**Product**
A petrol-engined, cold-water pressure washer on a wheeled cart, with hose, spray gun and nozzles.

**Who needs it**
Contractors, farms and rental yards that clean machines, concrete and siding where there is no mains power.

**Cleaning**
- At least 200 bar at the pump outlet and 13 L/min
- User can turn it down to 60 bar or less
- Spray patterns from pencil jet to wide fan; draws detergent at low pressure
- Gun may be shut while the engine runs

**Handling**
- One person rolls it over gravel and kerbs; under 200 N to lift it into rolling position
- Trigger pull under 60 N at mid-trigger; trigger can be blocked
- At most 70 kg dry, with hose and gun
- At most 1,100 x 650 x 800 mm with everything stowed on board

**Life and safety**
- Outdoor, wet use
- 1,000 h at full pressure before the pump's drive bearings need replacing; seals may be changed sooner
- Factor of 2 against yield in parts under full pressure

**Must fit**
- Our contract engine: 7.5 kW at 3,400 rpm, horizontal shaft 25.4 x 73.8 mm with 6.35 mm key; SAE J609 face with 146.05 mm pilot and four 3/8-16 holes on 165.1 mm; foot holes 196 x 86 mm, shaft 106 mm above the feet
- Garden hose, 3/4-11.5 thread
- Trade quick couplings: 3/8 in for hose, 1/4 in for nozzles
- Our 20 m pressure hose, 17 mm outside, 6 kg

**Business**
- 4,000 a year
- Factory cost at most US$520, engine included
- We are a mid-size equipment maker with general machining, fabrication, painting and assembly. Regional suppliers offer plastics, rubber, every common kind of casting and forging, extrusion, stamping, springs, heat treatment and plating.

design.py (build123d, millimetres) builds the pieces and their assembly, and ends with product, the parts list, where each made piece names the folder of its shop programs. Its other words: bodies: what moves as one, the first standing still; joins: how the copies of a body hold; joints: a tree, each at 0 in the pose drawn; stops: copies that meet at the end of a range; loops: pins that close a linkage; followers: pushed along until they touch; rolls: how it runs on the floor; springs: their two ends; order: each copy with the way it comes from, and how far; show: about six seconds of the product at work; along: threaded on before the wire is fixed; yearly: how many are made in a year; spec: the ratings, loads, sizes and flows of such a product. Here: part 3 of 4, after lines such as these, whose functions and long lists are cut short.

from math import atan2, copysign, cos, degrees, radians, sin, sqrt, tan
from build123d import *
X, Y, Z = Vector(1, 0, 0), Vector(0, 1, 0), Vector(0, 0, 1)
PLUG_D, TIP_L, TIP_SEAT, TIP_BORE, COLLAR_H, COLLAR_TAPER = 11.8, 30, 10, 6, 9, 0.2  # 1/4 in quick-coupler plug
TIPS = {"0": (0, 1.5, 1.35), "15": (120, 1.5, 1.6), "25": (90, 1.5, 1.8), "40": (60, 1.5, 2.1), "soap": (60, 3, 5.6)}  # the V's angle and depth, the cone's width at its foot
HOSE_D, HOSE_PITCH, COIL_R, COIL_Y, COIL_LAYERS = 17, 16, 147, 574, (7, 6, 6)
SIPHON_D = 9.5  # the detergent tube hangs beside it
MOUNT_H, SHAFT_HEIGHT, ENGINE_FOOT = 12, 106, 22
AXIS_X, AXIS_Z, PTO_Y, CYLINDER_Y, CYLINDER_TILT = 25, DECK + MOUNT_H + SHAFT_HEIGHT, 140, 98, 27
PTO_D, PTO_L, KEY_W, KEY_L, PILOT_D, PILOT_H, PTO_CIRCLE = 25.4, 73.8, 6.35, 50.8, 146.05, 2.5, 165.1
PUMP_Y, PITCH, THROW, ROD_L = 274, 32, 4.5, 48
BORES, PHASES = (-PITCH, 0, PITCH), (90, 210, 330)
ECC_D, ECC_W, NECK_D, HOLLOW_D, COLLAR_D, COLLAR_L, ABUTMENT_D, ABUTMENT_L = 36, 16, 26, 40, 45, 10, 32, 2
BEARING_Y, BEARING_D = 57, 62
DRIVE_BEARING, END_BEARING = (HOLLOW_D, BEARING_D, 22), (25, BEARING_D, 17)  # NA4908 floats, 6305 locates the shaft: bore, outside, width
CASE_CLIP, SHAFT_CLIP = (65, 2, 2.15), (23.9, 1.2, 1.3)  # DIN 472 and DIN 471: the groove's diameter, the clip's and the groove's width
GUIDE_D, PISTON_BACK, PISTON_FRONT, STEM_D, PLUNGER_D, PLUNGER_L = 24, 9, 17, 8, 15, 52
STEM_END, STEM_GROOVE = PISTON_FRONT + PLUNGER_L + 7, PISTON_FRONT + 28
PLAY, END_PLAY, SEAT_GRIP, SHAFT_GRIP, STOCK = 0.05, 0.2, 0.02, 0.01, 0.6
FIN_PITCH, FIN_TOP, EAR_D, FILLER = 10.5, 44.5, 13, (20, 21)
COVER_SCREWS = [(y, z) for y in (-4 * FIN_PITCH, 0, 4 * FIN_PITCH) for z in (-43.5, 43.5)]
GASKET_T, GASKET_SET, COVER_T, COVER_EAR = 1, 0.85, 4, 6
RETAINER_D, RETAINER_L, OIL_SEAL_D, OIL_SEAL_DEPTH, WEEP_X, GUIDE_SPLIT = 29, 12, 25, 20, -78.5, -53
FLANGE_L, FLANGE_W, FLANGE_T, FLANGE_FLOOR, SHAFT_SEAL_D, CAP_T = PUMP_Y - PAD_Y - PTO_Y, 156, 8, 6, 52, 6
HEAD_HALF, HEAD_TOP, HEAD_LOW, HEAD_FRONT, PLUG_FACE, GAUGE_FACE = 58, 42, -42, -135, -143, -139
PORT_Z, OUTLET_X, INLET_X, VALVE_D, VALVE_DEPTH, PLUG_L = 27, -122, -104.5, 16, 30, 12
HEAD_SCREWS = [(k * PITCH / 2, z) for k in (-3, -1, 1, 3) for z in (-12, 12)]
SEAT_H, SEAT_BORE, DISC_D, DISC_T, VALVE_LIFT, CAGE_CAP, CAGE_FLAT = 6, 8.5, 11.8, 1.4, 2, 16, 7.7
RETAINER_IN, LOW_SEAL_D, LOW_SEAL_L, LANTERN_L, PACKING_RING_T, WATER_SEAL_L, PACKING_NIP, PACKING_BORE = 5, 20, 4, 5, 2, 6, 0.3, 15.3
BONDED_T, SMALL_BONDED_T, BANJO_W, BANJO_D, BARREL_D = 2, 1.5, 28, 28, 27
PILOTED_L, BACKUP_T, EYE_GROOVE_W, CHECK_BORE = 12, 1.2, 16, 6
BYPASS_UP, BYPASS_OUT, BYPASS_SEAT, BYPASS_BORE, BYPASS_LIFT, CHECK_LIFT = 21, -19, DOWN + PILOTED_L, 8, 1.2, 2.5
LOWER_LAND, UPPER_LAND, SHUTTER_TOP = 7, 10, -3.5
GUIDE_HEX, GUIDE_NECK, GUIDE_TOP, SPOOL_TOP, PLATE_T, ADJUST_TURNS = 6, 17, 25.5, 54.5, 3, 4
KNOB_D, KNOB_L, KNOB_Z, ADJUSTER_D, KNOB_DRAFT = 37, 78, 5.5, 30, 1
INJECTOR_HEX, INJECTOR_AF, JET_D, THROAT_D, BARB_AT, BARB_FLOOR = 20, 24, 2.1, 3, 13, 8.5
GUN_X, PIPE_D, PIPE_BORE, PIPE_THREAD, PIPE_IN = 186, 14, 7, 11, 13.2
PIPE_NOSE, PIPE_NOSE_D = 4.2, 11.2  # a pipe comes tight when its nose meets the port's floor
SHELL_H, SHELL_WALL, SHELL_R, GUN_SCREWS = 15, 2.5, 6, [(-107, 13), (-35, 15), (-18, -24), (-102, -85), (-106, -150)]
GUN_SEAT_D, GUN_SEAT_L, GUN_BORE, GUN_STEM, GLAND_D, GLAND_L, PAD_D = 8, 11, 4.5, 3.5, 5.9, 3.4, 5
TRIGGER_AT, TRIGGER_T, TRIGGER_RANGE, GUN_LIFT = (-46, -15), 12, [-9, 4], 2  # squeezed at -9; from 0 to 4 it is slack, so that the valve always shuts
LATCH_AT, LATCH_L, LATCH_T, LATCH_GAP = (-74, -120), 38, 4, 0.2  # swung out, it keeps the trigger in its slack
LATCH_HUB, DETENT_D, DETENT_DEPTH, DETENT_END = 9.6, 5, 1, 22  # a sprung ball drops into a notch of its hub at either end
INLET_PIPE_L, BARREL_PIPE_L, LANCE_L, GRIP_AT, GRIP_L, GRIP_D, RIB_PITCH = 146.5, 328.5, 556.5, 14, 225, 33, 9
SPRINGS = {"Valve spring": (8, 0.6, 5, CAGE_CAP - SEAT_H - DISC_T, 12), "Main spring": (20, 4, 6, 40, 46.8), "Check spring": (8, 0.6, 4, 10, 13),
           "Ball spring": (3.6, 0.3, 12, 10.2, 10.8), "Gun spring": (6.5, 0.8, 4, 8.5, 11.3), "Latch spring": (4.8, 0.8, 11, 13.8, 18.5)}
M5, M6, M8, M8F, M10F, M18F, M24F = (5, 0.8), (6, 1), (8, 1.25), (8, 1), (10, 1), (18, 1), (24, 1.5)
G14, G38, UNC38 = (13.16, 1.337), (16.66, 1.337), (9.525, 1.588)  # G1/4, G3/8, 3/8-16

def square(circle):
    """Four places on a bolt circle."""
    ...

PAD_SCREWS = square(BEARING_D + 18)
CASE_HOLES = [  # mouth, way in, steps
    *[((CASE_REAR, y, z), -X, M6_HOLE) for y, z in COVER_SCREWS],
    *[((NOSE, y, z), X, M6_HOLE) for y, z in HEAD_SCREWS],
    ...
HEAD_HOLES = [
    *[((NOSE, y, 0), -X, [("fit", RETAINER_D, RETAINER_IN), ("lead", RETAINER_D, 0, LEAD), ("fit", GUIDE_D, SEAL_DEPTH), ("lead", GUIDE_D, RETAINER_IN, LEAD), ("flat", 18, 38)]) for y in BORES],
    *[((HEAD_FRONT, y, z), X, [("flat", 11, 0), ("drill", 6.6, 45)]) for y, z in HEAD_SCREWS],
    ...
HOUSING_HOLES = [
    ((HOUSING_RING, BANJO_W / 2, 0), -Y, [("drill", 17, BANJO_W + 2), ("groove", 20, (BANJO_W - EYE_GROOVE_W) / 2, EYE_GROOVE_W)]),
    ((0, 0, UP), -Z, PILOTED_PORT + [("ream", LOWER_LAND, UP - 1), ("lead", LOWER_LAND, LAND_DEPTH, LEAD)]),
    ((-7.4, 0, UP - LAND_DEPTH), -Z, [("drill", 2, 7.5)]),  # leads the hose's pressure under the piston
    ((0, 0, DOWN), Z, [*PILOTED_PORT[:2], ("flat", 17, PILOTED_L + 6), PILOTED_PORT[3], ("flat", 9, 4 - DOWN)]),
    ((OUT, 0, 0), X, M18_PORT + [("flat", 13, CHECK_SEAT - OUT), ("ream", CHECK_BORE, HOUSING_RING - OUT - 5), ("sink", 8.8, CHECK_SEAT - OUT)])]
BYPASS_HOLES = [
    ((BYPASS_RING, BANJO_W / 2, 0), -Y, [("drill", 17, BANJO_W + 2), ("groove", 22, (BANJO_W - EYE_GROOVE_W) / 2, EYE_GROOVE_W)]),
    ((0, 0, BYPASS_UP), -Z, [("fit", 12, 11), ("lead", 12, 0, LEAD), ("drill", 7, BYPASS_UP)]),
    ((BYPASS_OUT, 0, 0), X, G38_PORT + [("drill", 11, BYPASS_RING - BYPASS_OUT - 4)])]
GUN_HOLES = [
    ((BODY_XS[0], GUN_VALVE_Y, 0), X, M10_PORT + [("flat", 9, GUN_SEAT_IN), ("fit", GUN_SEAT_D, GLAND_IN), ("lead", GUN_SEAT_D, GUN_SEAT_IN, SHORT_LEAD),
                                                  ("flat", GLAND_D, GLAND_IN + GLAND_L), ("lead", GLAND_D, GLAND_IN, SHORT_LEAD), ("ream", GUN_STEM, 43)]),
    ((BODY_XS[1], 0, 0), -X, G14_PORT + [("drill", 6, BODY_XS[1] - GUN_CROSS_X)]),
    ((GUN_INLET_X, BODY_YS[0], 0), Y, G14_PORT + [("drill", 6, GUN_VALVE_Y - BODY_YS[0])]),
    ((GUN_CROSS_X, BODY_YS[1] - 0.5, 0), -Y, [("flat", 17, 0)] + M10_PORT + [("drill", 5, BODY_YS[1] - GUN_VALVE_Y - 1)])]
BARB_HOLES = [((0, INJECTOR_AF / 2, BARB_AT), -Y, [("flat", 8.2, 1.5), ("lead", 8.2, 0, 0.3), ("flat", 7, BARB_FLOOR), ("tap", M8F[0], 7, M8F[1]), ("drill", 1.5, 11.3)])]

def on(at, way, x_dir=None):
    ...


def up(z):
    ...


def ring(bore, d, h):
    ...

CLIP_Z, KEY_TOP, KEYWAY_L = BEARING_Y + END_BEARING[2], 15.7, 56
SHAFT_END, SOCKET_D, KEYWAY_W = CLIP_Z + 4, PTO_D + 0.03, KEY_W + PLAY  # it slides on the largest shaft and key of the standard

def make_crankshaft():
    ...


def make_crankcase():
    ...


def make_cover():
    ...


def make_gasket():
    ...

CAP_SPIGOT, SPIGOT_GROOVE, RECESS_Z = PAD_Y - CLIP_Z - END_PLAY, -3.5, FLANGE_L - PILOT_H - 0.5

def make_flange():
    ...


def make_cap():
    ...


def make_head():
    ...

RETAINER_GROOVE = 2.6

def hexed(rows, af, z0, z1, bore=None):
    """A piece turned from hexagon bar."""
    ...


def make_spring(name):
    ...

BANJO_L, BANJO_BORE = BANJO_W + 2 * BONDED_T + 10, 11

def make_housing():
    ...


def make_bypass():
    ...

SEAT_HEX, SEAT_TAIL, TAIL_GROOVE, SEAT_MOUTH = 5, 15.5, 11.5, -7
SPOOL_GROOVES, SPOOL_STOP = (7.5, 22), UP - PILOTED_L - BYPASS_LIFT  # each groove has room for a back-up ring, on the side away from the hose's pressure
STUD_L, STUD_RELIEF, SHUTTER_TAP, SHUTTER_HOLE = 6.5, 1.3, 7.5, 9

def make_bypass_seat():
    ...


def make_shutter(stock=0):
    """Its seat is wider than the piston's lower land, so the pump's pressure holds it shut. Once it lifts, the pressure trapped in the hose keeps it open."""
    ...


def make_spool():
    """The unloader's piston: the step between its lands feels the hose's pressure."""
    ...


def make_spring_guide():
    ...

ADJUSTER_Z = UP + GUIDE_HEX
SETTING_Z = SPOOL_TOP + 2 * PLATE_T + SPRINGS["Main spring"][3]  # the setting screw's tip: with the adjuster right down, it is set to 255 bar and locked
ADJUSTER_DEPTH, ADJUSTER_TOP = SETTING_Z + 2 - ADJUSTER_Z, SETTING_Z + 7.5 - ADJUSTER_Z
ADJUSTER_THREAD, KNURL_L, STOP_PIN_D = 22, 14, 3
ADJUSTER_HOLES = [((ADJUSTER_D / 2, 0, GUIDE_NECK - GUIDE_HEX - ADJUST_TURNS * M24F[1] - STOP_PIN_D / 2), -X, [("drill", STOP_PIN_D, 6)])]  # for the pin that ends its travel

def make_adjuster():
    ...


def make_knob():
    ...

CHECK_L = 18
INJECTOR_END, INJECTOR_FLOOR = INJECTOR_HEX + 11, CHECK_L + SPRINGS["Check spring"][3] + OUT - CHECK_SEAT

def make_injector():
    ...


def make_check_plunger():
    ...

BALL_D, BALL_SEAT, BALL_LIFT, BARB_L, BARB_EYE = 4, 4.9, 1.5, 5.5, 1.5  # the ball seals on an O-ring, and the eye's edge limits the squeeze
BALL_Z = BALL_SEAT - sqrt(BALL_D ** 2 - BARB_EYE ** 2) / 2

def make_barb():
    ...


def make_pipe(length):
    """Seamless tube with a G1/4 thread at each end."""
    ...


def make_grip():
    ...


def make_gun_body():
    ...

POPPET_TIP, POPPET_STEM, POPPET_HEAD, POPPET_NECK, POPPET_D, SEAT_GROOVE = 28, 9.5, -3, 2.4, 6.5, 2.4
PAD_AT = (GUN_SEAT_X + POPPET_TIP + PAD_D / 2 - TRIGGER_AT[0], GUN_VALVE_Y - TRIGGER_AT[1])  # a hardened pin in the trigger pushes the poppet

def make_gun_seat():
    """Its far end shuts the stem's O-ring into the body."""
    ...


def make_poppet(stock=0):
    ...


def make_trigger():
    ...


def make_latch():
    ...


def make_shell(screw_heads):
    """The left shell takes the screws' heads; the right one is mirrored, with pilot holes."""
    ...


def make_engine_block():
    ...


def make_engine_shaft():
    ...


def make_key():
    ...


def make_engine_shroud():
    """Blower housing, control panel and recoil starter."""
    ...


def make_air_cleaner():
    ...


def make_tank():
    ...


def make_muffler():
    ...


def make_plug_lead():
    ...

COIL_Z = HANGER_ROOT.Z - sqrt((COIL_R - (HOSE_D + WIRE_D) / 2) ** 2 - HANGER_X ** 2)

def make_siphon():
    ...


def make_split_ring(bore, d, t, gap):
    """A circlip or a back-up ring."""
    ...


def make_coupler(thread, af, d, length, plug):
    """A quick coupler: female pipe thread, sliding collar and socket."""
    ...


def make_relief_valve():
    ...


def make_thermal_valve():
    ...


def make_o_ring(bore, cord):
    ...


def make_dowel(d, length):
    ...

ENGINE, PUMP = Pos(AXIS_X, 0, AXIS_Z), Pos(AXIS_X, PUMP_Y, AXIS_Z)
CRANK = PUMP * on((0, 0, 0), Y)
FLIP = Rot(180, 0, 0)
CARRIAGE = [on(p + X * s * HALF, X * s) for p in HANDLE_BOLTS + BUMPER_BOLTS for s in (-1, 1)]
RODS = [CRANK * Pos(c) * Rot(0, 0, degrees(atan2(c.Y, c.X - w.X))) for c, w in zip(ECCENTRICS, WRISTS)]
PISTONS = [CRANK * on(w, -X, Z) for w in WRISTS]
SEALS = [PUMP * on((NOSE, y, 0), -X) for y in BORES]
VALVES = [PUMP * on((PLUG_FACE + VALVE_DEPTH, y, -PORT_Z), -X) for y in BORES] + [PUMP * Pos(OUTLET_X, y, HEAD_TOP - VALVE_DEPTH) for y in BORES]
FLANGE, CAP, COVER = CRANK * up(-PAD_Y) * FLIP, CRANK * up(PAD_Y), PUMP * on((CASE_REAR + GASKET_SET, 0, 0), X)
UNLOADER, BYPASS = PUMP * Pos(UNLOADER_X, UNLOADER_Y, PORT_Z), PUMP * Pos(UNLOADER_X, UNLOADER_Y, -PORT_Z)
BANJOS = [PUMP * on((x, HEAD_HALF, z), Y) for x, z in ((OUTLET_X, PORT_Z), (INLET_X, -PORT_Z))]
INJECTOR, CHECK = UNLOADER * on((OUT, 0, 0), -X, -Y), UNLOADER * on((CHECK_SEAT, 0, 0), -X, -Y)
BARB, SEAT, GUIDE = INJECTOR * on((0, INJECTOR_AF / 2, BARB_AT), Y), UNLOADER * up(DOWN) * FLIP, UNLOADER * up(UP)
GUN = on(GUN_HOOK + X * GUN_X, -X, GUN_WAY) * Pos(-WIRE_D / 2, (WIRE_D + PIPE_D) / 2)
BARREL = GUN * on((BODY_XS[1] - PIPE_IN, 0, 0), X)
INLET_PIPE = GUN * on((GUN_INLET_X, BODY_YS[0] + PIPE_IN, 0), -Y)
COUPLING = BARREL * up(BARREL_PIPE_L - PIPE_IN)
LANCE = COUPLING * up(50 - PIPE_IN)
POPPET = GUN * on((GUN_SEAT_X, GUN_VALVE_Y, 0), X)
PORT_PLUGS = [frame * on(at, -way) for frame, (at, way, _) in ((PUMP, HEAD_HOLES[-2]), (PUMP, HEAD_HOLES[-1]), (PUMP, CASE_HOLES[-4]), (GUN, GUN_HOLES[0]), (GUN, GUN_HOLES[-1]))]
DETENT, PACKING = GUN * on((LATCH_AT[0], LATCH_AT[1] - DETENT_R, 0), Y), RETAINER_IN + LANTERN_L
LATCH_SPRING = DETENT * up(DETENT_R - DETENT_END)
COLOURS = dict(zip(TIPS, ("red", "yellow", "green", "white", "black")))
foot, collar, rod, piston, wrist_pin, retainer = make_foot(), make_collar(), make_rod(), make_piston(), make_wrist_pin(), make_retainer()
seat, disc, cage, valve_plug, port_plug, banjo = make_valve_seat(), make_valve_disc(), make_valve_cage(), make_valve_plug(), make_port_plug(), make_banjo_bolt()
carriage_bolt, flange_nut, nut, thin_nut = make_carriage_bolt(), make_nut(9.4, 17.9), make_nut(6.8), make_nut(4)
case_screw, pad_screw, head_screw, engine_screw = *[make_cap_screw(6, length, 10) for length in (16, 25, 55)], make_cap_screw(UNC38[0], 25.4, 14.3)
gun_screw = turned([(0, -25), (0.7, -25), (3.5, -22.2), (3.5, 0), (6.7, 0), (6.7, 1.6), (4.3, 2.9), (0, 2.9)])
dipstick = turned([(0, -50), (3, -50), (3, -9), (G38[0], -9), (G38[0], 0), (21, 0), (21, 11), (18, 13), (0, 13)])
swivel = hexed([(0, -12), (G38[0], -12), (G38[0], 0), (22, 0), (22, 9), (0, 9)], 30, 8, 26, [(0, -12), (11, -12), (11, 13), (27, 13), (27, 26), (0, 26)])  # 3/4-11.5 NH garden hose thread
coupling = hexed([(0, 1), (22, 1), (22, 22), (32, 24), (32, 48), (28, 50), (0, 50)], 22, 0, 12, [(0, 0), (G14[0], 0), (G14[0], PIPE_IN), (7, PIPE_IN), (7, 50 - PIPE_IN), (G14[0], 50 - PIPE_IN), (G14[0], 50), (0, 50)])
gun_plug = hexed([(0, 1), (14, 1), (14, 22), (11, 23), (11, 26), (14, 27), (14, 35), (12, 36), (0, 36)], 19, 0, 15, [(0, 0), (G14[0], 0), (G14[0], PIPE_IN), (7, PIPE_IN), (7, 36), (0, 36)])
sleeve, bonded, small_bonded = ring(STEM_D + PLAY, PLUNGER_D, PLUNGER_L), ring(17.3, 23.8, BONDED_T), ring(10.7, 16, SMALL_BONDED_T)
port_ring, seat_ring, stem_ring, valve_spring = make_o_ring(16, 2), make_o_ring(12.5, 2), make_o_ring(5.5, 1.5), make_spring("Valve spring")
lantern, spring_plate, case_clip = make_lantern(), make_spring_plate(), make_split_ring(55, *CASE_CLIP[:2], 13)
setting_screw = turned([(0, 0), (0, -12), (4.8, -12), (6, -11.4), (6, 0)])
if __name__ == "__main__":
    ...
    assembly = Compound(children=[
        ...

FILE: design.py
        Pos(0, COIL_Y - (HOSE_D + SIPHON_D) / 2 - 1, COIL_Z) * make_siphon(),  # Detergent tube-1
        ENGINE * make_engine_block(),  # Engine block-1
        ENGINE * make_engine_shroud(),  # Engine shroud-1
        ENGINE * make_air_cleaner(),  # Engine air cleaner-1
        ENGINE * make_tank(),  # Engine tank-1
        ENGINE * make_muffler(),  # Engine muffler-1
        ENGINE * make_plug_lead(),  # Engine plug lead-1
        CRANK * make_engine_shaft(),  # Engine shaft-1
        CRANK * make_key(),  # Key-1
        PUMP * make_crankcase(),  # Crankcase-1
        CRANK * make_crankshaft(),  # Crankshaft-1
        CRANK * up(-BEARING_Y) * FLIP * ring(HOLLOW_D, 48, DRIVE_BEARING[2]),  # Drive bearing inner-1
        CRANK * up(-BEARING_Y) * FLIP * ring(48.1, *DRIVE_BEARING[1:]),  # Drive bearing outer-1
        CRANK * up(BEARING_Y) * ring(END_BEARING[0], 36.6, END_BEARING[2]),  # End bearing inner-1
        CRANK * up(BEARING_Y) * ring(36.7, *END_BEARING[1:]),  # End bearing outer-1
        *[CRANK * side * up(BEARING_Y - CASE_CLIP[1]) * case_clip for side in (FLIP, Location())],  # Case circlip
        CRANK * up(CLIP_Z) * make_split_ring(SHAFT_CLIP[0], 30, SHAFT_CLIP[1], 6),  # Shaft circlip-1
        *[place * rod for place in RODS],  # Connecting rod

        *[place * piston for place in PISTONS],  # Guide piston
        *[place * on((0, 0, 0), X) * wrist_pin for place in PISTONS],  # Wrist pin
        *[place * up(STEM_GROOVE) * stem_ring for place in PISTONS],  # Stem O-ring
        *[place * up(PISTON_FRONT) * sleeve for place in PISTONS],  # Plunger sleeve
        *[place * up(PISTON_FRONT + PLUNGER_L) * ring(8.2, 14, 1) for place in PISTONS],  # Plunger washer
        *[place * up(PISTON_FRONT + PLUNGER_L + 1) * thin_nut for place in PISTONS],  # Plunger nut, thread lock
        *[place * up(-OIL_SEAL_DEPTH) * ring(PLUNGER_D - 0.3, OIL_SEAL_D, 5) for place in SEALS],  # Oil seal
        *[place * retainer for place in SEALS],  # Seal retainer
        *[place * up(RETAINER_GROOVE) * make_o_ring(26.5, 1.5) for place in SEALS],  # Retainer O-ring
        *[place * up(RETAINER_IN - LOW_SEAL_L) * ring(PLUNGER_D - 0.4, LOW_SEAL_D + 0.3, LOW_SEAL_L) for place in SEALS],  # Low-pressure seal
        *[place * up(RETAINER_IN) * lantern for place in SEALS],  # Lantern ring
        *[place * up(PACKING) * ring(PLUNGER_D + PLAY, GUIDE_D, PACKING_RING_T) for place in SEALS],  # Packing back-up ring
        *[place * up(PACKING + PACKING_RING_T) * ring(PLUNGER_D - 0.5, GUIDE_D + 0.5, WATER_SEAL_L) for place in SEALS],  # Water seal
        FLANGE * make_flange(),  # Engine flange-1
        FLANGE * up(-5) * ring(HOLLOW_D - 0.3, SHAFT_SEAL_D, 7),  # Shaft seal-1
        FLANGE * up(SPIGOT_GROOVE) * make_o_ring(59, 1.5),  # Spigot O-ring-1
        CAP * make_cap(),  # Bearing cap-1
        CAP * up(SPIGOT_GROOVE) * make_o_ring(59, 1.5),  # Spigot O-ring-2
        COVER * make_cover(),  # Rear cover-1
        COVER * up(-(GASKET_SET + GASKET_T) / 2) * make_gasket(),  # Cover gasket-1
        *[FLANGE * Pos(x, y, FLANGE_FLOOR) * pad_screw for x, y in PAD_SCREWS],  # Pad screw
        *[CAP * Pos(x, y, CAP_T) * pad_screw for x, y in PAD_SCREWS],  # Pad screw
        *[COVER * Pos(x, y, COVER_EAR) * case_screw for x, y in COVER_SCREWS],  # Case screw

        *[FLANGE * Pos(x, y, FLANGE_L - FLANGE_T) * FLIP * ring(9.8, 17, 2.4) for x, y in square(PTO_CIRCLE)],  # Lock washer
        *[FLANGE * Pos(x, y, FLANGE_L - FLANGE_T - 2.4) * FLIP * engine_screw for x, y in square(PTO_CIRCLE)],  # Engine screw
        PUMP * Pos(*FILLER, FIN_TOP - 1) * dipstick,  # Dipstick-1
        PUMP * make_head(),  # Pump head-1

        *[PUMP * on((HEAD_FRONT, y, z), -X) * head_screw for y, z in HEAD_SCREWS],  # Head screw
        *[place * seat for place in VALVES],  # Valve seat
        *[place * up(1.3) * seat_ring for place in VALVES],  # Seat O-ring
        *[place * up(SEAT_H) * disc for place in VALVES],  # Valve disc
        *[place * up(SEAT_H + DISC_T) * valve_spring for place in VALVES],  # Valve spring
        *[place * cage for place in VALVES],  # Valve cage
        *[place * up(VALVE_DEPTH) * valve_plug for place in VALVES],  # Valve plug
        *[place * up(VALVE_DEPTH - 1.4) * port_ring for place in VALVES],  # Port O-ring
        *[place * up(z) * port_ring for place, z in ((SEAT, -3.9), (GUIDE, -3.9), (INJECTOR, -1.4))],  # Port O-ring
        *[place * up(SMALL_BONDED_T) * port_plug for place in PORT_PLUGS],  # Port plug
        *[place * small_bonded for place in PORT_PLUGS],  # Plug seal
        PUMP * on((INLET_X, -HEAD_HALF - BONDED_T, -PORT_Z), -Y, -X) * make_thermal_valve(),  # Thermal valve-1
        PUMP * on((OUTLET_X, -HEAD_HALF - BONDED_T, PORT_Z), -Y, -X) * make_relief_valve(),  # Relief valve-1
        UNLOADER * make_housing(),  # Unloader housing-1
        BYPASS * make_bypass(),  # Bypass fitting-1
        *[place * up(BANJO_W + 2 * BONDED_T) * banjo for place in BANJOS],  # Hollow bolt
        *[place * up(z) * bonded for z in (0, BANJO_W + BONDED_T) for place in BANJOS],  # Bonded seal
        PUMP * on((INLET_X, -HEAD_HALF, -PORT_Z), -Y) * bonded,  # Bonded seal-5
        BYPASS * on((BYPASS_OUT, 0, 0), -X) * bonded,  # Bonded seal-6
        PUMP * on((OUTLET_X, -HEAD_HALF, PORT_Z), -Y) * bonded,  # Bonded seal-7
        BYPASS * on((BYPASS_OUT - BONDED_T, 0, 0), -X) * swivel,  # Hose inlet-1
        SEAT * make_bypass_seat(),  # Bypass seat-1
        SEAT * up(TAIL_GROOVE) * make_o_ring(9.5, 1.5),  # Bypass O-ring-1
        UNLOADER * make_spool(),  # Unloader piston-1
        UNLOADER * make_shutter(),  # Bypass shutter, thread lock-1
        UNLOADER * up(SPOOL_GROOVES[0]) * make_o_ring(4.5, 1.5),  # Lower piston O-ring-1
        UNLOADER * up(SPOOL_GROOVES[1]) * make_o_ring(7.5, 1.5),  # Upper piston O-ring-1
        UNLOADER * up(SPOOL_GROOVES[0] - 1.1 - BACKUP_T) * make_split_ring(4.6, LOWER_LAND - 0.02, BACKUP_T, 0.2),  # Lower back-up ring-1
        UNLOADER * up(SPOOL_GROOVES[1] + 1.1) * make_split_ring(7.6, UPPER_LAND - 0.02, BACKUP_T, 0.2),  # Upper back-up ring-1
        GUIDE * make_spring_guide(),  # Spring guide-1
        *[UNLOADER * place * spring_plate for place in (up(SPOOL_TOP), up(SETTING_Z) * FLIP)],  # Spring plate
        UNLOADER * up(SPOOL_TOP + PLATE_T) * make_spring("Main spring"),  # Main spring-1
        UNLOADER * up(ADJUSTER_Z) * make_adjuster(),  # Adjuster-1
        UNLOADER * up(SETTING_Z + 12) * setting_screw,  # Setting screw-1
        UNLOADER * up(ADJUSTER_Z + ADJUSTER_TOP) * hexed([(0, 0), (8, 0), (8, 3), (0, 3)], 10, 0, 3, [(0, 0), (6, 0), (6, 3), (0, 3)]),  # Setting nut-1
        UNLOADER * up(ADJUSTER_Z) * on(*ADJUSTER_HOLES[0][:2]) * up(-0.1) * ring(1.8, STOP_PIN_D + 0.08, 4),  # Adjuster pin-1
        UNLOADER * up(ADJUSTER_Z + KNOB_Z) * make_knob(),  # Knob-1
        CHECK * make_check_plunger(),  # Check plunger-1
        CHECK * up(-0.75) * make_o_ring(4.5, 1.5),  # Check O-ring-1
        CHECK * up(CHECK_L) * make_spring("Check spring"),  # Check spring-1
        INJECTOR * make_injector(),  # Injector-1
        BARB * make_barb(),  # Detergent barb-1
        BARB * up(-0.75) * make_o_ring(6.5, 1),  # Barb O-ring-1
        BARB * up(BALL_SEAT - 0.42) * make_o_ring(2.5, 1),  # Ball O-ring-1
        BARB * up(BALL_Z) * Sphere(BALL_D / 2),  # Detergent ball-1
        BARB * up(-BARB_FLOOR) * make_spring("Ball spring"),  # Ball spring-1
        INJECTOR * up(INJECTOR_HEX) * make_coupler(G38, 22, 28, 48, 14.2),  # Outlet coupler-1
        GUN * make_shell(True),  # Left shell-1
        GUN * make_shell(False),  # Right shell-1
        *[GUN * Pos(x, y, SHELL_H) * gun_screw for x, y in GUN_SCREWS],  # Gun screw
        GUN * make_gun_body(),  # Gun valve body-1
        POPPET * make_poppet(),  # Gun poppet-1
        POPPET * make_gun_seat(),  # Gun seat-1
        POPPET * up(SEAT_GROOVE) * make_o_ring(6.3, 1),  # Gun seat O-ring-1
        POPPET * up(GUN_SEAT_L + 1.3) * make_o_ring(3.2, 1.5),  # Poppet O-ring-1
        POPPET * up(GUN_SEAT_L + GLAND_L - BACKUP_T) * ring(GUN_STEM + PLAY, GLAND_D, BACKUP_T),  # Poppet back-up ring-1
        POPPET * up(POPPET_HEAD) * FLIP * make_spring("Gun spring"),  # Gun spring-1
        GUN * Pos(TRIGGER_AT) * make_trigger(),  # Trigger-1
        GUN * Pos(TRIGGER_AT) * Pos(*PAD_AT, -TRIGGER_T / 2) * make_dowel(PAD_D, TRIGGER_T),  # Trigger pad-1
        GUN * Pos(*TRIGGER_AT, -12) * make_dowel(4, 24),  # Trigger pin-1
        GUN * Pos(LATCH_AT) * make_latch(),  # Trigger latch-1
        GUN * Pos(*LATCH_AT, -12) * make_dowel(3, 24),  # Latch pin-1
        DETENT * Sphere(DETENT_D / 2),  # Latch ball-1
        LATCH_SPRING * make_spring("Latch spring"),  # Latch spring-1
        INLET_PIPE * make_pipe(INLET_PIPE_L),  # Inlet pipe-1
        INLET_PIPE * up(INLET_PIPE_L - PIPE_IN) * gun_plug,  # Gun plug-1
        BARREL * make_pipe(BARREL_PIPE_L),  # Barrel pipe-1
        GUN * on((GRIP_AT, 0, 0), X) * make_grip(),  # Ribbed grip-1
        COUPLING * coupling,  # Lance coupling-1
        LANCE * make_pipe(LANCE_L),  # Lance-1
        LANCE * up(LANCE_L - PIPE_IN) * Rot(0, 0, 30) * make_coupler(G14, 19, 24, 40, PLUG_D + 0.1),  # Tip coupler-1
    ])


# What the product is made of, how it moves and how it goes together
def copies(name, *numbers):
    return [f"{name}-{k}" for k in numbers]


def point(place, z=0):
    return list((place * up(z)).position)


def way(place, sign=1):
    return list(place.z_axis.direction * sign)


def thread(size, z0, z1, male=True):
    return {"male": male, "d": size[0], "pitch": size[1], "from": [0, 0, z0], "to": [0, 0, z1]}


def taps(holes):
    return [{"male": False, "d": step[1], "pitch": step[3], "from": list(at), "to": list(Vector(at) + into * step[2])} for at, into, steps in holes for step in steps if step[0] == "tap"]


def made(name, material, finish, threads=(), folder=None):
    return {name: {"folder": folder or name.lower().replace(" ", "_"), "material": material, "finish": finish, **({"threads": list(threads)} if threads else {})}}


def bought(name, finish, material, *threads, **more):
    return {"bought": name, "finish": finish, "material": material, **({"threads": list(threads)} if threads else {}), **more}


def put(names, side=None, travel=30, **more):
    return {"put": [names] if isinstance(names, str) else names, **({"from": list(side), "travel": travel} if side else {}), **more}


def group(name, side, travel, *steps, **more):
    return [{"group": name, "steps": list(steps)}, put("@" + name, side, travel, **more)]


def slide(name, place, travel, **more):
    return {"name": name, "type": "slide", "on": "frame", "moves": name, "at": point(place), "axis": way(place), "range": travel, **more}


def hinge(name, place, parent="frame", **more):
    return {"name": name, "type": "hinge", "on": parent, "moves": name, "at": point(place), "axis": way(place), **more}


def stops(joint, travel, mover, *others):
    return [{"joint": joint, "at": at, "between": [mover, other]} for at, other in zip(travel, others)]


def spring(name, number, place, first, second):
    return {"copy": f"{name}-{number}", "from": [first, point(place)], "to": [second, point(place, SPRINGS[name][3])]}


STEEL, SHEET_STEEL, STAINLESS, BAR_BRASS, FORGED_BRASS = "mild steel S235", "steel DC01", "stainless steel 303", "brass C360", "brass CW617N"
STRONG_STEEL, DISC_STEEL, HARD_STAINLESS, DUPLEX = "structural steel S355", "stainless spring steel 301", "stainless steel 420", "duplex stainless steel 2205"
DIE_CAST, NYLON, CASE_STEEL, NBR, BLACK, PLASTIC = "aluminium A380", "PA6-GF30", "case-hardening steel 16MnCr5", "rubber NBR", "black paint", "black plastic"
ENGINE_NAME, TYRE_NAME = "petrol engine 10 hp OHV, 1 x 2-29/32 in keyed shaft, recoil start", "tubeless tyre 4.10/3.50-4"
ENGINE_PARTS = [f"Engine {part}-1" for part in ("block", "shroud", "air cleaner", "tank", "muffler", "plug lead", "shaft")]
SHUTTER = "Bypass shutter, thread lock"
M18_MALE, PILOTED_MALE, THREE, SIX = thread(M18F, -10, -2.8), thread(M18F, -PILOTED_L, -5.3), (1, 2, 3), range(1, 7)
GUN_SIDE, GUN_AHEAD, GUN_UP = GUN.z_axis.direction, GUN.x_axis.direction, GUN.y_axis.direction
PLUNGER_PARTS = ("Guide piston", "Wrist pin", "Stem O-ring", "Plunger sleeve", "Plunger washer", "Plunger nut, thread lock")
GUN_PARTS = [*[f"{part}-1" for part in ("Right shell", "Left shell", "Gun valve body", "Gun seat", "Gun seat O-ring", "Poppet O-ring", "Poppet back-up ring", "Gun spring", "Trigger pin", "Latch pin",
                                        "Latch spring", "Inlet pipe", "Gun plug", "Barrel pipe", "Ribbed grip", "Lance coupling", "Lance", "Tip coupler")],
             *copies("Gun screw", *range(1, 6)), *copies("Port plug", 4, 5), *copies("Plug seal", 4, 5)]


def pipe_threads(length):
    return thread(G14, PIPE_NOSE, PIPE_NOSE + PIPE_THREAD), thread(G14, length - PIPE_NOSE - PIPE_THREAD, length - PIPE_NOSE)


def wheel_steps(k, out):
    return [*group(f"wheel {k}", out, 110, put(f"Hub-{k}"), put(f"Inner rim-{k}", -out, 70), put(f"Outer rim-{k}", out), put(f"Hub bush-{2 * k - 1}", out, 20), put(f"Hub bush-{2 * k}", -out, 20),
                   put(f"Tyre valve-{k}", path=[[0, 7, 0], list(out * 40)]), put(f"Tyre-{k}", out, 110)),  # each bead drops into the well, and its far side is levered over the flange
            put(f"Push nut-{k}", out, 15)]


def valve_steps(numbers, out):
    return [step for k in numbers for step in (
        *group(f"cartridge {k}", out, 35, put(f"Valve seat-{k}"), put(f"Seat O-ring-{k}", -out, 5), *[put(f"{part}-{k}", out, 15) for part in ("Valve disc", "Valve spring", "Valve cage")]),
        *group(f"plug {k}", out, 15, put(f"Valve plug-{k}"), put(f"Port O-ring-{k}", -out, 15)))]


def plug_steps(k):
    return [put(f"Plug seal-{k}", way(PORT_PLUGS[k - 1]), 5), put(f"Port plug-{k}", way(PORT_PLUGS[k - 1]), 10)]


def bolt_steps(numbers):
    return [step for k in numbers for step in (put(f"Carriage bolt-{k}", way(CARRIAGE[k - 1]), 50), put(f"Flange nut-{k}", path=[list(CARRIAGE[k - 1].z_axis.direction * -30), [0, 20 * (k > 6) - 80 * (k < 5), 0], [0, 0, -200]]))]


UNLOADER_STEPS = group(
    "unloader", Y, 40, put("Unloader housing-1"),
    *group("spool", Z, 38, put("Unloader piston-1"), put("Lower piston O-ring-1", -Z, 20), put("Lower back-up ring-1", -Z, 20),
           put("Upper piston O-ring-1", Z, 40), put("Upper back-up ring-1", Z, 40)), put(f"{SHUTTER}-1", -Z, 25),
    *group("bypass seat", -Z, 15, put("Bypass seat-1"), put("Port O-ring-7", Z, 12), put("Bypass O-ring-1", -Z, 8)),  # its thread gets anti-seize paste
    *group("guide", Z, 50, put("Spring guide-1"), put("Port O-ring-8", -Z, 12)),
    put("Spring plate-1", Z), put("Main spring-1", Z), put("Spring plate-2", Z), put("Adjuster-1", Z, 78), put("Adjuster pin-1", X, 20),  # the adjuster's thread and the screw's tip are greased
    put("Setting screw-1", Z, 10), put("Setting nut-1", Z, 10), put("Knob-1", Z, 75),
    *group("injector", -X, 30, put("Injector-1"), put("Port O-ring-9", X, 12), put("Check spring-1", X), put("Check plunger-1", X), put("Check O-ring-1", X, 5),
           put("Ball spring-1", Z, 10), put("Detergent ball-1", Z, 10),
           *group("barb", Z, 12, put("Detergent barb-1"), put("Barb O-ring-1", -Z, 8), put("Ball O-ring-1", -Z, 12)), put("Outlet coupler-1", -X, 15)),
    put("Bypass fitting-1", -Z, 15), put("Bonded seal-6", -X, 5), put("Hose inlet-1", -X, 15))
PUMP_STEPS = group(
    "pump", Y, 80, put("Crankcase-1"), put(copies("Oil seal", *THREE), -X), put("Case circlip-1", -Y, 35), put("Case circlip-2", Y, 35),
    put("Crankshaft-1", -Y, 170),
    # The rods go in first, and the shaft is threaded through their big ends, one after the other; here it is moved aside for each
    *[step for k in THREE for step in group(f"plunger {k}", X, 170, put(f"Guide piston-{k}"), put(f"Connecting rod-{k}", X), put(f"Wrist pin-{k}", Y), put(f"Stem O-ring-{k}", -X),
                                            aside={"Crankshaft-1": [0, BORES[k - 1] - SHAFT_END - PITCH / 2, 0]})],
    put(["Drive bearing inner-1", "Drive bearing outer-1"], -Y, 80), put(["End bearing inner-1", "End bearing outer-1"], Y), put("Shaft circlip-1", Y, 15),
    *group("cap", Y, 15, put("Bearing cap-1"), put("Spigot O-ring-2", -Y, 10)), put(copies("Pad screw", 5, 6, 7, 8), Y, 28),
    *group("flange", -Y, 55, put("Engine flange-1"), put("Shaft seal-1", Y, 15), put("Spigot O-ring-1", Y, 10)), put(copies("Pad screw", 1, 2, 3, 4), -Y, 70),
    put("Cover gasket-1", X), put("Rear cover-1", X), put(copies("Case screw", *SIX), X, 20), *plug_steps(3), put("Dipstick-1", Z, 55),
    *[put(copies(part, *THREE), -X, 62) for part in PLUNGER_PARTS[3:]],
    *group("head", -X, 40, put("Pump head-1"), *[put(copies(part, *THREE), X, 20) for part in ("Water seal", "Packing back-up ring", "Lantern ring")],
           *[step for k in THREE for step in group(f"retainer {k}", X, 10, put(f"Seal retainer-{k}"), put(f"Retainer O-ring-{k}", -X, 5), put(f"Low-pressure seal-{k}", -X, 6))],
           *valve_steps(THREE, -X), *valve_steps((4, 5, 6), Z), *plug_steps(1), *plug_steps(2), put("Bonded seal-5", -Y, 5), put("Thermal valve-1", -Y, 15),
           put("Bonded seal-7", -Y, 5), put("Relief valve-1", -Y, 15)),
    put(copies("Head screw", *range(1, 9)), -X, 60), put(copies("Bonded seal", 1, 2), Y, 5), *UNLOADER_STEPS, put(copies("Bonded seal", 3, 4), Y, 5), put(copies("Hollow bolt", 1, 2), Y, 45))

GUN_STEPS = group(
    "gun", Z, 120, put("Right shell-1"),
    *group("gun valve", GUN_SIDE, 30, put("Gun valve body-1"), put("Poppet back-up ring-1", -GUN_AHEAD, 35), put("Poppet O-ring-1", -GUN_AHEAD, 35),
           *group("gun seat", -GUN_AHEAD, 32, put("Gun seat-1"), put("Gun seat O-ring-1", -GUN_AHEAD, 5)), put("Gun poppet-1", -GUN_AHEAD, 50),
           put("Gun spring-1", -GUN_AHEAD), *plug_steps(4), *plug_steps(5), put("Inlet pipe-1", -GUN_UP, 15), put("Gun plug-1", -GUN_UP, 15),
           *group("barrel", GUN_AHEAD, 15, put("Barrel pipe-1"), put("Ribbed grip-1", GUN_AHEAD, 245))),  # the grip is moulded in place, not slid on
    put(["Trigger pin-1", "Latch pin-1"], GUN_SIDE), *group("trigger", GUN_SIDE, 30, put("Trigger-1"), put("Trigger pad-1", GUN_SIDE, 15)),
    *[put(f"{part}-1", GUN_SIDE) for part in ("Trigger latch", "Latch ball", "Latch spring")],
    put("Left shell-1", GUN_SIDE), put(copies("Gun screw", *range(1, 6)), GUN_SIDE),
    put("Lance coupling-1", GUN_AHEAD, 15), put("Lance-1", GUN_AHEAD, 15), put("Tip coupler-1", GUN_AHEAD, 15))

product = {
    "name": "Petrol pressure washer",
    "yearly": 4000,
    "pieces": {
        **made("Base", STEEL, "light grey paint"), **made("Axle", STEEL, "light grey paint"), **made("Handle", STEEL, BLACK), **made("Bumper", STEEL, BLACK),
        **made("Panel", SHEET_STEEL, BLACK), **made("Hose hanger", STRONG_STEEL, BLACK), **made("Gun hook", STRONG_STEEL, BLACK), **made("Lance hook", STRONG_STEEL, "zinc steel"),
        **made("Crush sleeve", STEEL, BLACK), **made("Foot", "rubber EPDM", "black rubber"), **made("Hub", STEEL, "white paint"), **made("Outer rim", SHEET_STEEL, "white paint"),
        **made("Inner rim", SHEET_STEEL, "white paint"),

        **{k: v for tip in TIPS for k, v in made(f"Tip {tip}", HARD_STAINLESS, "stainless steel").items()},
        **{k: v for tip in TIPS for k, v in made(f"Collar {tip}", "PP", f"{COLOURS[tip]} plastic", folder="collar").items()},
        **made("Crankcase", DIE_CAST, "aluminium", taps(CASE_HOLES)), **made("Rear cover", DIE_CAST, "aluminium"), **made("Cover gasket", NBR, "black rubber"),
        **made("Engine flange", DIE_CAST, "aluminium"), **made("Bearing cap", DIE_CAST, "aluminium"), **made("Crankshaft", CASE_STEEL, "steel"),
        **made("Connecting rod", DIE_CAST, "aluminium"), **made("Guide piston", STAINLESS, "stainless steel", [thread(M8, STEM_END - 9, STEM_END)]), **made("Wrist pin", CASE_STEEL, "steel"),
        **made("Pump head", DUPLEX, "stainless steel", taps(HEAD_HOLES)), **made("Seal retainer", BAR_BRASS, "brass"), **made("Lantern ring", BAR_BRASS, "brass"),
        **made("Valve seat", STAINLESS, "stainless steel"),
        **made("Valve disc", DISC_STEEL, "stainless steel"), **made("Valve cage", "acetal (POM)", "white plastic"),
        **made("Valve plug", BAR_BRASS, "brass", [M18_MALE]), **made("Port plug", BAR_BRASS, "brass", [thread(M10F, -8, -2)]),
        **{k: v for name in SPRINGS for k, v in made(name, *(("spring steel", "steel") if name == "Main spring" else ("stainless steel 304", "stainless steel"))).items()},
        **made("Unloader housing", DUPLEX, "stainless steel", taps(HOUSING_HOLES)), **made("Bypass fitting", FORGED_BRASS, "brass", taps(BYPASS_HOLES)),
        **made("Hollow bolt", BAR_BRASS, "brass", [thread(G38, -BANJO_L, 14 - BANJO_L)]), **made("Bypass seat", HARD_STAINLESS, "stainless steel", [PILOTED_MALE]),
        **made(SHUTTER, HARD_STAINLESS, "stainless steel", [thread(M5, SHUTTER_TOP - SHUTTER_TAP, SHUTTER_TOP, False)], "bypass_shutter"),
        **made("Unloader piston", "bronze C54400", "bronze", [thread(M5, SHUTTER_TOP - STUD_L, SHUTTER_TOP - STUD_RELIEF)]), **made("Spring guide", BAR_BRASS, "brass", [PILOTED_MALE, thread(M24F, GUIDE_NECK, GUIDE_TOP)]),
        **made("Spring plate", BAR_BRASS, "brass"), **made("Adjuster", BAR_BRASS, "brass", [thread(M24F, 0, ADJUSTER_THREAD, False), thread(M6, ADJUSTER_DEPTH, ADJUSTER_TOP, False)]), **made("Knob", "PP", PLASTIC),
        **made("Injector", BAR_BRASS, "brass", [M18_MALE, thread(G38, INJECTOR_HEX + 2.5, INJECTOR_END), *taps(BARB_HOLES)]),
        **made("Check plunger", BAR_BRASS, "brass"), **made("Detergent barb", BAR_BRASS, "brass", [thread(M8F, -BARB_L, -1.5)]),
        **made("Left shell", NYLON, PLASTIC), **made("Right shell", NYLON, PLASTIC), **made("Trigger", NYLON, PLASTIC), **made("Trigger latch", NYLON, PLASTIC),
        **made("Gun valve body", BAR_BRASS, "brass", taps(GUN_HOLES)), **made("Gun seat", f"{STAINLESS}, cold-drawn", "stainless steel"), **made("Gun poppet", HARD_STAINLESS, "stainless steel"), **made("Ribbed grip", "PP", PLASTIC),
        # The pipes' G1/4 threads and the outlet coupler's G3/8 are made up with anaerobic sealant, which isn't drawn
        **made("Inlet pipe", STRONG_STEEL, "zinc steel", pipe_threads(INLET_PIPE_L)), **made("Barrel pipe", STRONG_STEEL, "zinc steel", pipe_threads(BARREL_PIPE_L)),
        **made("Lance", STRONG_STEEL, "zinc steel", pipe_threads(LANCE_L)),
        "Engine block": bought(ENGINE_NAME, "aluminium", "aluminium", *taps([((x, PTO_Y, z), -Y, [("tap", UNC38[0], 22, UNC38[1])]) for x, z in square(PTO_CIRCLE)]), grams=19000),
        "Engine shroud": bought(ENGINE_NAME, BLACK, "steel", grams=2000), "Engine air cleaner": bought(ENGINE_NAME, PLASTIC, "PP", grams=600),
        "Engine tank": bought(ENGINE_NAME, PLASTIC, "HDPE", grams=900), "Engine muffler": bought(ENGINE_NAME, "zinc steel", "steel", grams=1200),
        "Engine plug lead": bought(ENGINE_NAME, "black rubber", "silicone", grams=30), "Engine shaft": bought(ENGINE_NAME, "steel", "steel"),
        "Key": bought("square key 1/4 x 2 in", "steel", "steel"),
        "Tyre": bought(TYRE_NAME, "black rubber", "rubber NR", grams=1000), "Tyre valve": bought("snap-in tyre valve for an 8.8 hole, bent", "black rubber", "rubber EPDM"),
        "Hub bush": bought("flanged sintered bronze bush 16 x 22 x 16", "bronze", "sintered bronze"),
        "Push nut": bought("capped push nut for a 16 mm axle", "zinc steel", "spring steel"),
        "Engine mount": bought("anti-vibration mount 30 x 12 with M8 studs", "black rubber", "steel", thread(M8, -14, 0), thread(M8, MOUNT_H, MOUNT_H + 35), grams=45),  # rubber bonded between two steel studs
        "Carriage bolt": bought("carriage bolt M8 x 45, short neck", "zinc steel", "steel", thread(M8, -45, -20)),
        "Flange nut": bought("flange lock nut M8 with nylon insert, DIN 6926", "zinc steel", "steel", thread(M8, 0, 9.4, False)),
        **{name: {"bought": size, "finish": "zinc steel"} for name, size in (
            ("Hook nut", "ISO4032 M8"), ("Foot bolt", "ISO4017 M8x25"), ("Foot washer", "ISO7089 M8"),
            ("Case screw", "ISO4762 M6x16"), ("Pad screw", "ISO4762 M6x25"), ("Head screw", "ISO4762 M6x55"), ("Gun screw", "TAPPING 3.5x25"))},
        "Hook cap": bought("vinyl end cap 8 x 25", PLASTIC, "TPE"), "Grommet": bought("grommet 11.6 x 16", "black rubber", "rubber EPDM"),
        "Pressure hose": bought("pressure hose 3/8 in x 20 m, 280 bar, with quick couplings", "black rubber", "rubber NBR", grams=6000),  # wire-braided, with steel ends
        "Detergent tube": bought("soft siphon tube 1/4 in x 2.7 m, with strainer and clamp", "clear", "TPE", grams=150),
        **{f"{end} bearing {part}": bought(name, "steel", "steel") for end, name in (("Drive", "needle roller bearing NA4908"), ("End", "ball bearing 6305")) for part in ("inner", "outer")},
        "Case circlip": bought("circlip DIN 472 62 x 2", "blackened steel", "spring steel", flexible=True), "Shaft circlip": bought("circlip DIN 471 25 x 1.2", "blackened steel", "spring steel", flexible=True),
        "Plunger sleeve": bought("ceramic plunger 15 x 8 x 52", "white plastic", "ceramic"), "Plunger washer": bought("copper washer 8 x 14 x 1", "copper", "copper"),
        "Plunger nut, thread lock": {"bought": "ISO4035 M8", "finish": "stainless steel", "material": "stainless steel 304"},
        "Oil seal": bought("oil seal 15 x 25 x 5", "black rubber", NBR), "Shaft seal": bought("shaft seal 40 x 52 x 7", "black rubber", NBR),
        "Water seal": bought("fabric-reinforced high-pressure lip seal 15 x 24 x 6", "black rubber", NBR), "Low-pressure seal": bought("lip seal 15 x 20 x 4", "black rubber", NBR),
        **{f"{name} O-ring": {"bought": f"ORING {size}", "material": NBR} for name, size in (
            ("Stem", "5.5x1.5"), ("Spigot", "59x1.5"), ("Retainer", "26.5x1.5"), ("Seat", "12.5x2"), ("Port", "16x2"), ("Bypass", "9.5x1.5"), ("Lower piston", "4.5x1.5"),
            ("Upper piston", "7.5x1.5"), ("Check", "4.5x1.5"), ("Barb", "6.5x1"), ("Ball", "2.5x1"), ("Gun seat", "6.3x1"), ("Poppet", "3.2x1.5"))},
        **{f"{name} back-up ring": bought(f"PTFE back-up ring {size}", "white plastic", "PTFE") for name, size in (("Packing", "15 x 24 x 2"), ("Poppet", "3.5 x 5.9 x 1.2"))},
        **{f"{name} back-up ring": bought(f"split PTFE back-up ring {size}", "white plastic", "PTFE", flexible=True) for name, size in (("Lower", "4.6 x 7 x 1.2"), ("Upper", "7.6 x 10 x 1.2"))},
        **{name: {"bought": size, "finish": "stainless steel", "material": "stainless steel 304"} for name, size in (("Setting screw", "ISO4026 M6x12"), ("Setting nut", "ISO4035 M6"), ("Latch ball", "BALL 5"))},
        "Trigger pad": bought("hardened dowel pin ISO 8734 5 x 12", "stainless steel", HARD_STAINLESS),
        "Bonded seal": bought("bonded seal G3/8", "stainless steel", "stainless steel 304"), "Plug seal": bought("bonded seal M10", "stainless steel", "stainless steel 304"),
        "Engine screw": bought("socket cap screw 3/8-16 x 1 in", "zinc steel", "steel", thread(UNC38, -25.4, 0)), "Lock washer": bought("spring lock washer 3/8 in", "zinc steel", "spring steel"),
        "Adjuster pin": bought("spring pin 3 x 4", "steel", "stainless steel 304"), "Trigger pin": {"bought": "ISO2338 4x24"}, "Latch pin": {"bought": "ISO2338 3x24"}, "Detergent ball": {"bought": "BALL 4", "material": "stainless steel 316"},
        "Dipstick": bought("vented oil dipstick G3/8", PLASTIC, "PA6", thread(G38, -9, 0)),
        "Thermal valve": bought("thermal relief valve G3/8, 63 C", "brass", "brass", thread(G38, -12, 0)),
        "Relief valve": bought("safety relief valve G3/8, set at 265 bar, 16.2 L/min below 280 bar", "brass", "brass", thread(G38, -12, 0)),
        "Hose inlet": bought("garden hose swivel 3/4-11.5 NH x G3/8 with screen", "brass", "brass", thread(G38, -12, 0), thread((27, 2.209), 13, 26, False)),
        "Outlet coupler": bought("quick coupler 3/8 in x G3/8", "blackened steel", "stainless steel 304", thread(G38, 0, 13, False)),
        "Tip coupler": bought("quick coupler 1/4 in x G1/4", "blackened steel", "stainless steel 304", thread(G14, 0, PIPE_IN, False)),
        "Gun plug": bought("quick-coupler plug 3/8 in x G1/4", "stainless steel", "stainless steel 304", thread(G14, 0, PIPE_IN, False)),
        "Lance coupling": bought("screw coupling M22 x 1.5, G1/4 both ends", "brass", "brass", thread(G14, 0, PIPE_IN, False), thread(G14, 50 - PIPE_IN, 50, False))},
    "bodies": {
        "frame": ["Base-1"],
        **{f"wheel {k}": [f"{part}-{k}" for part in ("Hub", "Outer rim", "Inner rim", "Tyre", "Tyre valve")] + copies("Hub bush", 2 * k - 1, 2 * k) for k in (1, 2)},
        "crank": ["Crankshaft-1", "Engine shaft-1", "Key-1", "Drive bearing inner-1", "End bearing inner-1", "Shaft circlip-1"],
        **{f"rod {k}": [f"Connecting rod-{k}"] for k in THREE},
        **{f"plunger {k}": [f"{part}-{k}" for part in PLUNGER_PARTS] for k in THREE},
        **{f"valve {k}": [f"Valve disc-{k}"] for k in SIX},
        "knob": ["Adjuster-1", "Adjuster pin-1", "Knob-1", "Setting screw-1", "Setting nut-1", "Spring plate-2"],
        "bypass": ["Unloader piston-1", f"{SHUTTER}-1", "Spring plate-1", *[f"{end} {part}-1" for end in ("Lower", "Upper") for part in ("piston O-ring", "back-up ring")]],
        "check": ["Check plunger-1", "Check O-ring-1"], "detergent": ["Detergent ball-1"],
        "gun": GUN_PARTS, "trigger": ["Trigger-1", "Trigger pad-1"], "latch": ["Trigger latch-1"], "detent": ["Latch ball-1"], "poppet": ["Gun poppet-1"]},
    "joins": [
        ["Axle-1", "Base-1", "weld"], *[[f"{part}-1", "Handle-1", "weld"] for part in ("Panel", "Hose hanger", "Gun hook")],  # MIG
        *[[f"Crush sleeve-{k}", "Handle-1" if k < 5 else "Bumper-1", "weld"] for k in range(1, 10)],
        *[[f"{side} rim-{k}", f"Hub-{k}", "weld"] for side in ("Outer", "Inner") for k in (1, 2)],
        *[[f"Outer rim-{k}", f"Inner rim-{k}", "weld"] for k in (1, 2)],  # seam-welded all round: it holds the tyre's air
        *[[f"Hub bush-{k}", f"Hub-{(k + 1) // 2}", "press"] for k in (1, 2, 3, 4)],
        # The push nut's teeth bite the axle, air seats the tyre's beads on both rims, and its valve snaps into the hole
        *[[f"{part}-{k}", other.format(k), "press"] for part, other in (("Push nut", "Axle-1"), ("Tyre", "Outer rim-{}"), ("Tyre valve", "Outer rim-{}")) for k in (1, 2)],
        ["Hook cap-1", "Gun hook-1", "press"], ["Hook cap-2", "Lance hook-1", "press"],
        # A tip only sticks in its grommet, and is pulled out by hand
        *[pair for k, tip in enumerate(TIPS, 1) for pair in ([f"Collar {tip}-1", f"Tip {tip}-1", "press"], [f"Tip {tip}-1", f"Grommet-{k}", "press"])],
        ["Pressure hose-1", "Hose hanger-1", "rests"], ["Detergent tube-1", "Hose hanger-1", "rests"], ["Trigger pad-1", "Trigger-1", "press"],
        *[[f"Wrist pin-{k}", f"Guide piston-{k}", "press"] for k in THREE], *[[f"Valve cage-{k}", f"Valve seat-{k}", "snap"] for k in SIX],
        *[[f"{end} bearing {part}-1", other, "press"] for end in ("Drive", "End") for part, other in (("inner", "Crankshaft-1"), ("outer", "Crankcase-1"))],
        *[[f"Oil seal-{k}", "Crankcase-1", "press"] for k in THREE], ["Shaft seal-1", "Engine flange-1", "press"], ["Knob-1", "Adjuster-1", "press"], ["Adjuster pin-1", "Adjuster-1", "press"],
        ["Ribbed grip-1", "Barrel pipe-1", "overmould"]],
